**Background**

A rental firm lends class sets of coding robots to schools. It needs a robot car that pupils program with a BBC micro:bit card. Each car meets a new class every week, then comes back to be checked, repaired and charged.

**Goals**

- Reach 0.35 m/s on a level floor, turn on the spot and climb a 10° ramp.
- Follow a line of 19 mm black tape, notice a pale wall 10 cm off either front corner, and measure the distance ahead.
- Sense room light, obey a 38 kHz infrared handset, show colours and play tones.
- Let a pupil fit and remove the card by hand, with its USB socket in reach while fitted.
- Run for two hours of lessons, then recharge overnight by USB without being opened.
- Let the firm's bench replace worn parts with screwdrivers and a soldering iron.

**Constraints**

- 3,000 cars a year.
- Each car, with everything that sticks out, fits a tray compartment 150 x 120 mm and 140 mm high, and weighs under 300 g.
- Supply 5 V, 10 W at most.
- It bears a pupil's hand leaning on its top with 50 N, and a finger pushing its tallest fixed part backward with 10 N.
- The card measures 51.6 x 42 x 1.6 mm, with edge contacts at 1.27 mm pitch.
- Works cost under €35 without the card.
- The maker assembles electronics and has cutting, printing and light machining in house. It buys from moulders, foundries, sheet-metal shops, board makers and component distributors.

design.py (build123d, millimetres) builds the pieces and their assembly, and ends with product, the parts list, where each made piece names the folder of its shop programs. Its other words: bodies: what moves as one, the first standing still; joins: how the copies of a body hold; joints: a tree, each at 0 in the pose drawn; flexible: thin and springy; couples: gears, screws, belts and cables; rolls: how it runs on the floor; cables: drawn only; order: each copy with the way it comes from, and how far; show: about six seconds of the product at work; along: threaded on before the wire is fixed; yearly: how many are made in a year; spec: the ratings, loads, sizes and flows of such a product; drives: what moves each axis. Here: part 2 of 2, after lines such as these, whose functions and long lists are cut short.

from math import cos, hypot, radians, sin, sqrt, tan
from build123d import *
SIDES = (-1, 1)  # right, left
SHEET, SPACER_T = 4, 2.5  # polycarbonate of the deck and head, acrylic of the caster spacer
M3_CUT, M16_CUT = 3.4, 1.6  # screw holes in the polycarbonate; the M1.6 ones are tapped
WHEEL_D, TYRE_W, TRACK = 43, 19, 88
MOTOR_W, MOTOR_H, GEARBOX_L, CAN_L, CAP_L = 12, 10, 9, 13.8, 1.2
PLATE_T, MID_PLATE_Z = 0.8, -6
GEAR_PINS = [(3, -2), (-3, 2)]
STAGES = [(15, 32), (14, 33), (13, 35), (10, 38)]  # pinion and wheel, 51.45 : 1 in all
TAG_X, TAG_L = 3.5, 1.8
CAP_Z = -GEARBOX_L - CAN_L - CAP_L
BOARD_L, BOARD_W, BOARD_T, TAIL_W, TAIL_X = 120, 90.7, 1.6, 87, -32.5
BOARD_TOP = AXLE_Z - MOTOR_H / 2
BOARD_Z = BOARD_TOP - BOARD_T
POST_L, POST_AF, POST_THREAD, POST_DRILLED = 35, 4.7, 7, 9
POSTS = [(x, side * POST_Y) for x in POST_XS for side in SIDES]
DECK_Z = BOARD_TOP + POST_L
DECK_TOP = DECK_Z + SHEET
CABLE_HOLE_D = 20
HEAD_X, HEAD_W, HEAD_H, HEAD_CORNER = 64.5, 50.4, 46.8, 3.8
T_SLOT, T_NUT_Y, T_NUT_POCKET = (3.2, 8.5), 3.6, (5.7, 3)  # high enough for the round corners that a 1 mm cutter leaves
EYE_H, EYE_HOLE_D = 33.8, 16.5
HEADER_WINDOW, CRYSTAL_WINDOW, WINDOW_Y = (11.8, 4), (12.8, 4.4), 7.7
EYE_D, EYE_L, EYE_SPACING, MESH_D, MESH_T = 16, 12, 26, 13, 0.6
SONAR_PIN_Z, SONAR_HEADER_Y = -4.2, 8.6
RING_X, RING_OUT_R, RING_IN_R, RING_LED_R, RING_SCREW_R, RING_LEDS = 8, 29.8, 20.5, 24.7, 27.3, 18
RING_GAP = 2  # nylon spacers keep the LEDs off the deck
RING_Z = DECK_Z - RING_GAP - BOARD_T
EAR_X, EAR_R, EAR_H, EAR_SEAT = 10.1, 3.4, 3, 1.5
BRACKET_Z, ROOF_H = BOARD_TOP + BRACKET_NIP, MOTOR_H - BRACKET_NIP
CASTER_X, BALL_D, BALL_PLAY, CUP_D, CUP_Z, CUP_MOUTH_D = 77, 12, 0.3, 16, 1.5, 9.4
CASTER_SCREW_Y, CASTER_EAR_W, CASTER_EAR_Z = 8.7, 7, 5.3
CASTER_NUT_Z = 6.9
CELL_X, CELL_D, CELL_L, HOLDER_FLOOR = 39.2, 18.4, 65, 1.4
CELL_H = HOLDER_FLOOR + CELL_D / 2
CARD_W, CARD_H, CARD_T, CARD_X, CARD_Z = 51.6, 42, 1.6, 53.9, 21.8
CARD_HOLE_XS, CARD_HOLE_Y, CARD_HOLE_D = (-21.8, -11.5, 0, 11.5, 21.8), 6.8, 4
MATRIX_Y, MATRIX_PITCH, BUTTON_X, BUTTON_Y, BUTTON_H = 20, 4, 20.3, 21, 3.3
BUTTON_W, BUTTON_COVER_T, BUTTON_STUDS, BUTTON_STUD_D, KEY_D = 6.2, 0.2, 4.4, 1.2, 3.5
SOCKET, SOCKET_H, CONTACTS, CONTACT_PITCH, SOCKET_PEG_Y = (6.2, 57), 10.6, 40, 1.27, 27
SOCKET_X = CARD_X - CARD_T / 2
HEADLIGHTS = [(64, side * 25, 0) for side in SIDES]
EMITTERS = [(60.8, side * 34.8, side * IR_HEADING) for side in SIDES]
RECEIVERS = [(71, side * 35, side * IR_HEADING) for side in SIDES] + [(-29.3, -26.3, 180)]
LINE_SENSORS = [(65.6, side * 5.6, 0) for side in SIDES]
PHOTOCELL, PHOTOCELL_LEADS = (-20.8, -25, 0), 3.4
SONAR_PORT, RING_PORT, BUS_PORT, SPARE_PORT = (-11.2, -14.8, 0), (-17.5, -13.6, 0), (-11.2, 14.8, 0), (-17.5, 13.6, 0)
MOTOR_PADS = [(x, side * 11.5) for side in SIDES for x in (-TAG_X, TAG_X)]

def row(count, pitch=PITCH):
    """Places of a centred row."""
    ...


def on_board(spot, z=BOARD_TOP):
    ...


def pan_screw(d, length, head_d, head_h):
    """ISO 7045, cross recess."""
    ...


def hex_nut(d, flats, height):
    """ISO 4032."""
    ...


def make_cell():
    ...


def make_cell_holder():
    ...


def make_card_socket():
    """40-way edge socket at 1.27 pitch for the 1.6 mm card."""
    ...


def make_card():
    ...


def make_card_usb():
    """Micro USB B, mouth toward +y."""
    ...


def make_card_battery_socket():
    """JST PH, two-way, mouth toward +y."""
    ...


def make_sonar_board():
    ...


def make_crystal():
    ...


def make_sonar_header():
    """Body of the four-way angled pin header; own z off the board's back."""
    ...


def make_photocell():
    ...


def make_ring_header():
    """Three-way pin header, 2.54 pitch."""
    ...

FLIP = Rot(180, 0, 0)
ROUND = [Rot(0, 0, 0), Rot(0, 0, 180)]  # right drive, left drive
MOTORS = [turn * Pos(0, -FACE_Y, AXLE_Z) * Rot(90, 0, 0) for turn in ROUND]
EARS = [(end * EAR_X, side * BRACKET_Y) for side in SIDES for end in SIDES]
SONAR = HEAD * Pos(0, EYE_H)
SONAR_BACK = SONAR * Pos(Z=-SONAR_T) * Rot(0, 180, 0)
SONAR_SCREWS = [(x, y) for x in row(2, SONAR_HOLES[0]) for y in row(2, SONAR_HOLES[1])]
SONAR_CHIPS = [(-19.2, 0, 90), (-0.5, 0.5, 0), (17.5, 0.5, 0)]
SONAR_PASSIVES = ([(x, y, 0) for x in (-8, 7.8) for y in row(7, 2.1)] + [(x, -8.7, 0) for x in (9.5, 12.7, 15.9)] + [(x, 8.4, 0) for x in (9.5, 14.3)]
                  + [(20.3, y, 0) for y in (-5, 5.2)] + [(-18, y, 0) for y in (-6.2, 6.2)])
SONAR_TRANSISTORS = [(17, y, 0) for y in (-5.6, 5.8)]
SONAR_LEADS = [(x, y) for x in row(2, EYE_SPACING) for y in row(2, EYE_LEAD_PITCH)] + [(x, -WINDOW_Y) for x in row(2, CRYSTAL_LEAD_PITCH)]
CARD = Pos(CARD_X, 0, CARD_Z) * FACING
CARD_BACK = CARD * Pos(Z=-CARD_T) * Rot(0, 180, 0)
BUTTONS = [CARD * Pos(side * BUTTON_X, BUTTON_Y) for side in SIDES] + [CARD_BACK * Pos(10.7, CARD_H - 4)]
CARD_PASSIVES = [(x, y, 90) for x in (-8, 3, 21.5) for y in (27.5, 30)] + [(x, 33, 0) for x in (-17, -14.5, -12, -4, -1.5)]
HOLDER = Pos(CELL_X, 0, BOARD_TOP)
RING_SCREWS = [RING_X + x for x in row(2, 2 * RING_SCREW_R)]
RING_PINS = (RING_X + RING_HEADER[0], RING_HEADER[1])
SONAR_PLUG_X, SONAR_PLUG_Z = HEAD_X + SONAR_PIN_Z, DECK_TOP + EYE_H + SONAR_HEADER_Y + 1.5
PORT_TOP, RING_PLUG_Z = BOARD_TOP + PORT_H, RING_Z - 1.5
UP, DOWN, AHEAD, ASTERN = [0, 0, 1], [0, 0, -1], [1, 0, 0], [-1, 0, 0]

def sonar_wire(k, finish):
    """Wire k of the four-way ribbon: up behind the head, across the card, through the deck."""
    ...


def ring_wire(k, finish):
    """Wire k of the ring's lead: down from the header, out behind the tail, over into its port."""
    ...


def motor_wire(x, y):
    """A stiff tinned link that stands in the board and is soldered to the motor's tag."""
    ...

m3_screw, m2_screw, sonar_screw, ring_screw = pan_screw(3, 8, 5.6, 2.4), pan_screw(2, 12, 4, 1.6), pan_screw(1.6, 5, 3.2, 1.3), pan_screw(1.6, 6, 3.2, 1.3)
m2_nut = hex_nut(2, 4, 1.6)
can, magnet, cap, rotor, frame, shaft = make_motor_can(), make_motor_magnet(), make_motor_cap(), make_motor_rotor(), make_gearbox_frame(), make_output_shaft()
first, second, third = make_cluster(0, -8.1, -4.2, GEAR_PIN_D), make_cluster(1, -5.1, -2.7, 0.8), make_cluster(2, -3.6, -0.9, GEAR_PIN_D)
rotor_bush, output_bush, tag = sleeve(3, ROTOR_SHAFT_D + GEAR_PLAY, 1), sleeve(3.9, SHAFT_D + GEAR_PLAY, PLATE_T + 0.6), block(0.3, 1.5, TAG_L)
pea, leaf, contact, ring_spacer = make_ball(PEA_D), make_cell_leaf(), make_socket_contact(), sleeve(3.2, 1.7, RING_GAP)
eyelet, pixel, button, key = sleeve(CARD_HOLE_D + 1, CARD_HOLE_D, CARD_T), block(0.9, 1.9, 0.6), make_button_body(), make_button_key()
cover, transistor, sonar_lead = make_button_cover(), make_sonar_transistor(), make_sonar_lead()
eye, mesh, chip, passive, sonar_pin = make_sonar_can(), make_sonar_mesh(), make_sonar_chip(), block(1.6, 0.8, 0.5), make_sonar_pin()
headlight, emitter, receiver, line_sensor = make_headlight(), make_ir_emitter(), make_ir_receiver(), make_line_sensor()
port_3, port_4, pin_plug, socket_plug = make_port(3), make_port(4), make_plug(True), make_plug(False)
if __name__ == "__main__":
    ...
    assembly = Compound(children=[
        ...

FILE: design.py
        *[place * turn * magnet for place in MOTORS for turn in ROUND],  # Motor magnet
        *[place * cap for place in MOTORS],  # Motor cap
        *[place * Pos(x, 0, CAP_Z - TAG_L) * tag for place in MOTORS for x in (-TAG_X, TAG_X)],  # Motor tag
        *[place * Pos(Z=z) * rotor_bush for place in MOTORS for z in (-GEARBOX_L - 1, CAP_Z + CAP_L - 1)],  # Rotor bush
        *[place * rotor for place in MOTORS],  # Motor rotor
        *[place * frame for place in MOTORS],  # Gearbox frame
        *[place * Pos(*GEAR_PINS[0]) * first for place in MOTORS],  # First gear
        *[place * second for place in MOTORS],  # Second gear
        *[place * Pos(*GEAR_PINS[1]) * third for place in MOTORS],  # Third gear
        *[place * Pos(Z=-PLATE_T) * output_bush for place in MOTORS],  # Output bush
        *[place * shaft for place in MOTORS],  # Output shaft
        HOLDER * make_cell_holder(),  # Cell holder-1
        *[HOLDER * turn * leaf for turn in ROUND],  # Cell leaf
        HOLDER * Pos(0, CELL_L / 2, CELL_H) * Rot(90, 0, 0) * make_cell(),  # Cell-1
        Pos(SOCKET_X, 0, BOARD_TOP) * make_card_socket(),  # Card socket-1
        *[Pos(SOCKET_X, y, BOARD_TOP) * contact for y in row(CONTACTS, CONTACT_PITCH)],  # Socket contact
        CARD * make_card(),  # Card-1
        *[CARD * Pos(x, CARD_HOLE_Y, -CARD_T) * eyelet for x in CARD_HOLE_XS],  # Card eyelet
        *[CARD * Pos(x, MATRIX_Y + y) * pixel for x in row(5, MATRIX_PITCH) for y in row(5, MATRIX_PITCH)],  # Card LED
        *[place * button for place in BUTTONS],  # Card button
        *[place * Pos(Z=BUTTON_H - BUTTON_COVER_T) * cover for place in BUTTONS],  # Card button cover
        *[place * Pos(Z=BUTTON_H - BUTTON_COVER_T) * key for place in BUTTONS],  # Card key
        *[CARD_BACK * on_board(spot, 0) * passive for spot in CARD_PASSIVES],  # Card resistor
        CARD_BACK * Pos(0, CARD_H + 1.2) * make_card_usb(),  # Card USB socket-1
        CARD_BACK * Pos(19.5, CARD_H - 0.3) * make_card_battery_socket(),  # Card battery socket-1
        SONAR * make_sonar_board(),  # Sonar board-1
        *[SONAR * Pos(x, 0) * eye for x in row(2, EYE_SPACING)],  # Sonar can
        *[SONAR * Pos(x, 0, EYE_L - MESH_T) * mesh for x in row(2, EYE_SPACING)],  # Sonar mesh
        SONAR * Pos(0, -WINDOW_Y) * make_crystal(),  # Sonar crystal-1
        *[SONAR_BACK * on_board(spot, 0) * chip for spot in SONAR_CHIPS],  # Sonar chip
        *[SONAR_BACK * on_board(spot, 0) * passive for spot in SONAR_PASSIVES],  # Sonar resistor
        *[SONAR_BACK * on_board(spot, 0) * transistor for spot in SONAR_TRANSISTORS],  # Sonar transistor
        *[SONAR_BACK * Pos(x, y) * sonar_lead for x, y in SONAR_LEADS],  # Sonar lead
        SONAR_BACK * Pos(0, SONAR_HEADER_Y) * make_sonar_header(),  # Sonar header-1
        *[SONAR_BACK * Pos(-x, SONAR_HEADER_Y) * sonar_pin for x in row(4)],  # Sonar pin
        *[on_board(spot) * headlight for spot in HEADLIGHTS],  # Headlight
        *[on_board(spot) * emitter for spot in EMITTERS],  # IR emitter
        *[on_board(spot) * receiver for spot in RECEIVERS[:2]],  # Obstacle receiver
        on_board(RECEIVERS[2]) * receiver,  # Handset receiver-1
        *[on_board(spot, BOARD_Z) * FLIP * line_sensor for spot in LINE_SENSORS],  # Line sensor
        on_board(PHOTOCELL) * make_photocell(),  # Photocell-1
        *[on_board(spot) * port_4 for spot in (SONAR_PORT, BUS_PORT)],  # Four-way port
        *[on_board(spot) * port_3 for spot in (RING_PORT, SPARE_PORT)],  # Three-way port
        Pos(*RING_PINS, RING_Z) * FLIP * make_ring_header(),  # Ring header-1
        *[on_board(spot, PORT_TOP) * Pos(0, y) * pin_plug for spot, ways in ((SONAR_PORT, 4), (RING_PORT, 3)) for y in row(ways)],  # Pin plug
        *[Pos(SONAR_PLUG_X, y, SONAR_PLUG_Z) * socket_plug for y in row(4)],  # Socket plug
        *[Pos(*RING_PINS, RING_PLUG_Z) * FLIP * Pos(0, y) * socket_plug for y in row(3)],  # Socket plug
        *[Pos(x, y, BOARD_Z) * FLIP * m3_screw for x, y in POSTS],  # Standoff screw
        *[Pos(x, y, DECK_TOP) * m3_screw for x, y in POSTS],  # Standoff screw
        Pos(HEAD_X + SHEET / 2, 0, DECK_Z) * FLIP * pan_screw(3, 12, 5.6, 1),  # Head screw-1
        Pos(HEAD_X + SHEET / 2, 0, DECK_TOP + T_NUT_Y) * hex_nut(3, 5.5, 2.4),  # Head nut-1
        *[Pos(x, y, BOARD_Z) * FLIP * m2_screw for x, y in EARS],  # Bracket screw
        *[Pos(x, y, BRACKET_Z + EAR_SEAT) * Rot(0, 0, 30) * m2_nut for x, y in EARS],  # Bracket nut
        *[Pos(CASTER_X, side * CASTER_SCREW_Y, BOARD_TOP) * m2_screw for side in SIDES],  # Caster screw
        *[Pos(CASTER_X, side * CASTER_SCREW_Y, CASTER_NUT_Z) * FLIP * m2_nut for side in SIDES],  # Caster nut
        *[SONAR_BACK * Pos(-x, y) * sonar_screw for x, y in SONAR_SCREWS],  # Sonar screw
        *[Pos(x, 0, RING_Z) * FLIP * ring_screw for x in RING_SCREWS],  # Ring screw
        *[Pos(x, 0, DECK_Z - RING_GAP) * ring_spacer for x in RING_SCREWS],  # Ring spacer
    ])


# ---------------------------------------------------------------- product


def copies(name, first, last=None):
    return [f"{name}-{k}" for k in range(first, (last or first) + 1)]


def unit(name, parts):
    """The parts of one bought unit: name, finish, material, grams."""
    return {part: {"bought": name, "finish": finish, "material": material, "grams": grams} for part, finish, material, grams in parts}


def gearmotor(n):
    single = ["Motor can", "Motor cap", "Motor rotor", "Gearbox frame", "First gear", "Second gear", "Third gear", "Output bush", "Output shaft"]
    return [f"{part}-{n}" for part in single] + [c for part in ("Motor magnet", "Motor tag", "Rotor bush") for c in copies(part, 2 * n - 1, 2 * n)]


def put(names, way, travel):
    return {"put": names, "from": way, "travel": travel}


def tapped(spots):
    """M1.6 threads through the polycarbonate sheet."""
    return [{"male": False, "d": M16_CUT, "pitch": 0.35, "from": [x, y, 0], "to": [x, y, SHEET]} for x, y in spots]


SMOKED = "#3a2c32 clear"
DRIVES = [(1, "right"), (2, "left")]
GEAR_TRAIN = [("third gear", "Third gear", GEAR_PINS[1]), ("second gear", "Second gear", (0, 0)), ("first gear", "First gear", GEAR_PINS[0]), ("rotor", "Motor rotor", (0, 0))]
CARD_PARTS = ["Card-1", "Card USB socket-1", "Card battery socket-1", *copies("Card eyelet", 1, 5), *copies("Card LED", 1, 25), *copies("Card button", 1, 3), *copies("Card key", 1, 3),
              *copies("Card button cover", 1, 3), *copies("Card resistor", 1, len(CARD_PASSIVES))]
SONAR_PARTS = ["Sonar board-1", "Sonar crystal-1", "Sonar header-1", *copies("Sonar pin", 1, 4), *copies("Sonar can", 1, 2), *copies("Sonar mesh", 1, 2), *copies("Sonar chip", 1, 3), *copies("Sonar resistor", 1, len(SONAR_PASSIVES)),
               *copies("Sonar transistor", 1, 2), *copies("Sonar lead", 1, len(SONAR_LEADS))]
LEADED = ["Photocell-1", *copies("Headlight", 1, 2), *copies("IR emitter", 1, 2), *copies("Obstacle receiver", 1, 2), "Handset receiver-1", *copies("Four-way port", 1, 2), *copies("Three-way port", 1, 2)]
FORKS = copies("Socket contact", 1, CONTACTS)

bodies, joints, couples = {"chassis": ["Main board-1"], "caster ball": ["Caster ball-1"]}, [], []
for n, hand in DRIVES:
    bodies[f"{hand} wheel"] = [f"Hub-{n}", f"Tyre-{n}", f"Output shaft-{n}"]
    joints.append({"name": f"{hand} wheel", "type": "hinge", "on": "chassis", "moves": f"{hand} wheel", "at": list(MOTORS[n - 1].position), "axis": [0, 1, 0]})
    driven, driven_part = f"{hand} wheel", "Output shaft"
    for (name, part, pin), (pinion, wheel) in zip(GEAR_TRAIN, reversed(STAGES)):
        bodies[f"{hand} {name}"] = [f"{part}-{n}"]
        joints.append({"name": f"{hand} {name}", "type": "hinge", "on": "chassis", "moves": f"{hand} {name}", "at": list((MOTORS[n - 1] * Pos(*pin, MID_PLATE_Z)).position), "axis": [0, 1, 0]})
        couples.append({"follows": f"{hand} {name}", "drive": driven, "ratio": -wheel / pinion, "between": [f"{part}-{n}", f"{driven_part}-{n}"], "unit": True})
        driven, driven_part = f"{hand} {name}", part
joints.append({"name": "caster", "type": "ball", "on": "chassis", "moves": "caster ball", "at": [CASTER_X, 0, BALL_D / 2], "axis": [0, 1, 0]})

product = {
    "name": "Two-wheel coding robot car for the micro:bit",
    "yearly": 3000,
    "pieces": {
        "Main board": {"folder": "main_board", "material": "FR4", "finish": "black plastic"},
        "Ring board": {"folder": "ring_board", "material": "FR4", "finish": "black plastic"},
        "Deck": {"folder": "deck", "material": "PC", "finish": SMOKED, "threads": tapped([(x, 0) for x in RING_SCREWS])},
        "Head plate": {"folder": "head_plate", "material": "PC", "finish": SMOKED, "threads": tapped([(x, EYE_H + y) for x, y in SONAR_SCREWS])},
        "Caster spacer": {"folder": "caster_spacer", "material": "acrylic", "finish": SMOKED},
        "Caster housing": {"folder": "caster_housing", "material": "PA6", "finish": "#f2f2ee plastic"},
        "Hub": {"folder": "hub", "material": "ABS", "finish": "#f7c812 plastic"},
        "Tyre": {"folder": "tyre", "material": "rubber NR", "finish": "black rubber"},
        "Motor bracket": {"folder": "motor_bracket", "material": "ABS", "finish": "#f2f2ee plastic"},
        "Caster ball": {"bought": "BALL 12"},
        "Support ball": {"bought": "BALL 3"},
        **unit("N20 DC motor 6 V 0.36 A with 51:1 spur gearbox", [
            ("Motor can", "zinc steel", "steel DC01", 2.1), ("Motor magnet", "dark grey plastic", "ferrite", 0.7), ("Motor cap", "black plastic", "PA6", 0.2),
            ("Motor tag", "tin", "brass C260", 0.007), ("Rotor bush", "bronze", "sintered bronze", 0.05), ("Motor rotor", "copper", "copper", 2.3),
            ("Gearbox frame", "brass", "brass C260", 2.6), ("First gear", "steel", "steel C45", 0.15), ("Second gear", "steel", "steel C45", 0.12),
            ("Third gear", "steel", "steel C45", 0.12), ("Output bush", "bronze", "sintered bronze", 0.06), ("Output shaft", "steel", "steel C45", 0.85)]),
        **unit("18650 cell holder, surface mount, Keystone 1042 pattern", [("Cell holder", "black plastic", "PA6", 6)]),
        "Cell leaf": {"bought": "18650 cell holder, surface mount, Keystone 1042 pattern", "finish": "gold", "material": "phosphor bronze", "grams": 0.3, "flexible": True},
        "Cell": {"bought": "CELL 18650", "finish": "#f0862a plastic", "grams": 45},
        **unit("micro:bit edge socket, 40-way, upright", [("Card socket", "black plastic", "PBT-GF30", 4.3)]),
        "Socket contact": {"bought": "micro:bit edge socket, 40-way, upright", "finish": "tin", "material": "phosphor bronze", "grams": 0.027, "flexible": True},
        **unit("BBC micro:bit V1.5 controller 3.3 V", [
            ("Card", "black plastic", "FR4", 6.8), ("Card eyelet", "gold", "copper", 0.05), ("Card LED", "#efe9d2 plastic", "epoxy", 0.002), ("Card button", "#5e4a45 plastic", "PA6", 0.17),
            ("Card button cover", "steel", "stainless steel 304", 0.04), ("Card resistor", "#c9c4b8 plastic", "ceramic", 0.002),
            ("Card key", "black plastic", "PA6", 0.02), ("Card USB socket", "steel", "stainless steel 304", 0.25), ("Card battery socket", "#ece6d0 plastic", "PA6", 0.3)]),
        **unit("HC-SR04 ultrasonic sensor module 5 V 15 mA", [
            ("Sonar board", "#17618c plastic", "FR4", 2.2), ("Sonar can", "aluminium", "aluminium 1050-H14", 2.3), ("Sonar mesh", "black plastic", "PA6", 0.05),
            ("Sonar crystal", "steel", "steel DC01", 0.5), ("Sonar chip", "black plastic", "epoxy", 0.14), ("Sonar resistor", "#c9c4b8 plastic", "ceramic", 0.002),
            ("Sonar transistor", "black plastic", "epoxy", 0.008), ("Sonar lead", "tin", "copper", 0.01), ("Sonar header", "black plastic", "PA6", 0.05), ("Sonar pin", "tin", "brass C260", 0.04)]),
        **unit("RGB LED 10 mm, diffused, common anode, 20 mA", [("Headlight", "#eef0f2 plastic", "epoxy", 1.2)]),
        **unit("infrared LED 5 mm, 940 nm, 50 mA", [("IR emitter", "clear", "epoxy", 0.3)]),
        **unit("infrared presence sensor 38 kHz TSSP4038", [("Obstacle receiver", "black plastic", "epoxy", 0.3)]),  # fixed gain: it takes a steady carrier
        **unit("infrared receiver 38 kHz TSOP34838", [("Handset receiver", "black plastic", "epoxy", 0.3)]),
        **unit("reflective sensor TCRT5000", [("Line sensor", "black plastic", "PC", 0.5)]),
        **unit("photocell GL5528", [("Photocell", "#c98f7a plastic", "ceramic", 0.15)]),
        **unit("socket header connector 1 x 4, 2.54 pitch", [("Four-way port", "black plastic", "PBT-GF30", 0.35)]),
        **unit("socket header connector 1 x 3, 2.54 pitch", [("Three-way port", "black plastic", "PBT-GF30", 0.27)]),
        **unit("pin header connector 1 x 3, 2.54 pitch", [("Ring header", "black plastic", "PBT-GF30", 0.15)]),
        **unit("crimp connector, one pin, 2.54 pitch", [("Pin plug", "black plastic", "PA6", 0.15)]),
        **unit("crimp connector, one socket, 2.54 pitch", [("Socket plug", "black plastic", "PA6", 0.13)]),
        **unit("nylon spacer 3.2 x 1.7 x 2", [("Ring spacer", "white plastic", "PA6", 0.02)]),
        "Standoff": {"bought": "hexagon standoff M3 x 35, female both ends", "material": "brass C360", "finish": "brass", "grams": 4.7,
                     "threads": [{"male": False, "d": 3, "pitch": 0.5, "from": [0, 0, a], "to": [0, 0, b]} for a, b in ((0, POST_THREAD), (POST_L, POST_L - POST_THREAD))]},
        "Standoff screw": {"bought": "ISO7045 M3x8", "finish": "nickel"},
        "Head screw": {"bought": "flat wafer-head screw M3x12", "finish": "nickel", "material": "cold-heading steel C10C", "grams": 0.8,
                       "threads": [{"male": True, "d": 3, "pitch": 0.5, "from": [0, 0, 0], "to": [0, 0, -12]}]},
        "Head nut": {"bought": "ISO4032 M3", "finish": "nickel"},
        **{name: {"bought": "ISO7045 M2x12", "finish": "nickel"} for name in ("Bracket screw", "Caster screw")},
        **{name: {"bought": "ISO4032 M2", "finish": "nickel"} for name in ("Bracket nut", "Caster nut")},
        "Sonar screw": {"bought": "ISO7045 M1.6x5", "finish": "nickel"},
        "Ring screw": {"bought": "ISO7045 M1.6x6", "finish": "nickel"},
    },
    "bodies": bodies,
    "joints": joints,
    "couples": couples,
    "joins": [
        *[[part, "Main board-1", "solder"] for part in LEADED + FORKS + ["Card socket-1"] + copies("Line sensor", 1, 2) + copies("Cell leaf", 1, 2)],
        ["Ring header-1", "Ring board-1", "solder"],
        *[[f"Hub-{n}", f"Output shaft-{n}", "press"] for n, _ in DRIVES],
        *[[f"Tyre-{n}", f"Hub-{n}", "press"] for n, _ in DRIVES],  # stretched over the ridge
        ["Cell-1", "Cell holder-1", "snap"],
        *[[sensor, "Main board-1", "snap"] for sensor in copies("Line sensor", 1, 2)],
        *[["Card-1", fork, "clamp"] for fork in FORKS],
        # the jumper plugs hold by spring contacts and pull off by hand
        *[[plug, "Four-way port-1", "press"] for plug in copies("Pin plug", 1, 4)],
        *[[plug, "Three-way port-1", "press"] for plug in copies("Pin plug", 5, 7)],
        *[[f"Socket plug-{n}", f"Sonar pin-{n}", "press"] for n in range(1, 5)],
        *[[plug, "Ring header-1", "press"] for plug in copies("Socket plug", 5, 7)],
    ],
    # 51:1 low-power gearmotor at 5 V: 200 rpm free, 41 mN m stalled, a quarter of that continuously
    "drives": [{"joint": f"{hand} wheel", "by": [f"Motor can-{n}", f"Motor rotor-{n}"], "rated": 0.01, "peak": 0.041, "speed": 1200, "brake": False} for n, hand in DRIVES],
    "rolls": {"along": AHEAD, "wheels": [[f"{hand} wheel", f"Tyre-{n}"] for n, hand in DRIVES] + [["caster.turn", "Caster ball-1"]]},
    # Rails, all on the main board:
    #   cell    3.7 V, 3.3 A: the 18650 through a 5 A fuse, a guard against a reversed cell and its protection, which trips at 4 to 6 A
    #   USB     5 V, 2 A through a resettable fuse: it charges the cell at 0.5 A, stops the step-up and takes over the load
    #   5 V     1.6 A from the step-up (3 A from a cell down at 3 V), through the transistor that the slide switch works: motor bridge, headlights, IR emitters,
    #           line sensors, buzzer, sonar, LED ring and regulator. At the worst 1.24 A: both motors stalled 0.6, the ring at full white 0.29, the rest 0.35
    #   3 V     0.05 A from the 0.6 A regulator, through a diode that keeps a card on its own USB lead from feeding the robot: micro:bit, PWM chip
    # Motors: one TB6612 channel each (1.2 A, against 0.36 A stalled), set by the PWM chip on the card's I2C bus; two short tinned links from the tags to the board
    # Sonar: trigger and echo on two pins of the card, by the four-way ribbon; LED ring: one data pin of the card, lifted to 5 V, by the three-way lead
    # Line sensors (through a comparator), IR receivers: pins of the card, by tracks; there are no brakes, encoders or stop button
    "cables": [
        *[sonar_wire(k, finish) for k, finish in enumerate(("#f58a3c plastic", "#f2d626 plastic", "#1f9a78 plastic", "#2378c8 plastic"))],
        *[ring_wire(k, finish) for k, finish in enumerate(("black plastic", "white plastic", "#9aa0a4 plastic"))],
        *[motor_wire(x, y) for x, y in MOTOR_PADS],
    ],
    "order": [
        {"put": ["Main board-1"]},
        put(["Card socket-1", *FORKS], UP, 15),
        put(LEADED, UP, 15),
        put(copies("Line sensor", 1, 2), DOWN, 15),
        put(["Cell holder-1", *copies("Cell leaf", 1, 2)], UP, 20),
        *[put(gearmotor(n), UP, 20) for n, _ in DRIVES],
        put(copies("Motor bracket", 1, 2), UP, 20),
        put(copies("Bracket nut", 1, 4), UP, 15),
        put(copies("Bracket screw", 1, 4), DOWN, 15),  # then the four links are soldered to the motors' tags
        {"group": "caster", "steps": [{"put": ["Caster housing-1"]}, put(["Caster ball-1"], UP, 15), put(copies("Support ball", 1, 4), UP, 10), put(["Caster spacer-1"], UP, 10)]},
        put(["@caster"], DOWN, 20),
        put(copies("Caster nut", 1, 2), DOWN, 10),
        put(copies("Caster screw", 1, 2), UP, 15),
        *[step for (n, hand), side in zip(DRIVES, SIDES) for step in (
            {"group": f"{hand} wheel", "steps": [{"put": [f"Hub-{n}"]}, put([f"Tyre-{n}"], [0, side, 0], 25)]}, put([f"@{hand} wheel"], [0, side, 0], 25))],
        put(copies("Standoff", 1, 4), UP, 10),
        put(copies("Standoff screw", 1, 4), DOWN, 10),
        put(["Cell-1"], UP, 25),  # charged in place; to change it, the deck's four screws come out
        *[put([plug], UP, 10) for plug in copies("Pin plug", 1, 7)],
        {"group": "head", "steps": [{"put": ["Head plate-1"]}, put(SONAR_PARTS, ASTERN, 20), put(copies("Sonar screw", 1, 4), ASTERN, 15), put(["Head nut-1"], AHEAD, 10)]},
        {"group": "ring", "steps": [{"put": ["Ring board-1"]}, put(["Ring header-1"], DOWN, 10), *[put([plug], DOWN, 10) for plug in copies("Socket plug", 5, 7)]]},
        {"group": "top", "steps": [{"put": ["Deck-1"]}, put(copies("Ring spacer", 1, 2), DOWN, 10), put(["@ring"], DOWN, 15),
                                   put(copies("Ring screw", 1, 2), DOWN, 10), put(["@head"], UP, 15), put(["Head screw-1"], DOWN, 15)]},
        put(["@top"], UP, 30),
        put(copies("Standoff screw", 5, 8), UP, 10),
        *[put([plug], UP, 10) for plug in copies("Socket plug", 1, 4)],
        put(CARD_PARTS, UP, 95),
    ],
    "show": [
        {"light": True, "seconds": 0.5},
        {"move": {"roll": 300}, "seconds": 2},
        {"move": {"roll": 100}, "seconds": 1.5},
        {"move": {"roll": 400}, "seconds": 2},
    ],
    "spec": {"size": [BOARD_L, TRACK + TYRE_W, None], "grams": 255, "volts": 5, "watts": 10,
             "loads": [{"on": "Deck-1", "newtons": 50, "way": DOWN, "at": [RING_X + CABLE_HOLE_D, 0, DECK_TOP]},
                       {"on": "Head plate-1", "newtons": 10, "way": ASTERN, "at": [HEAD_X + SHEET, 0, DECK_TOP + HEAD_H]}]},
}
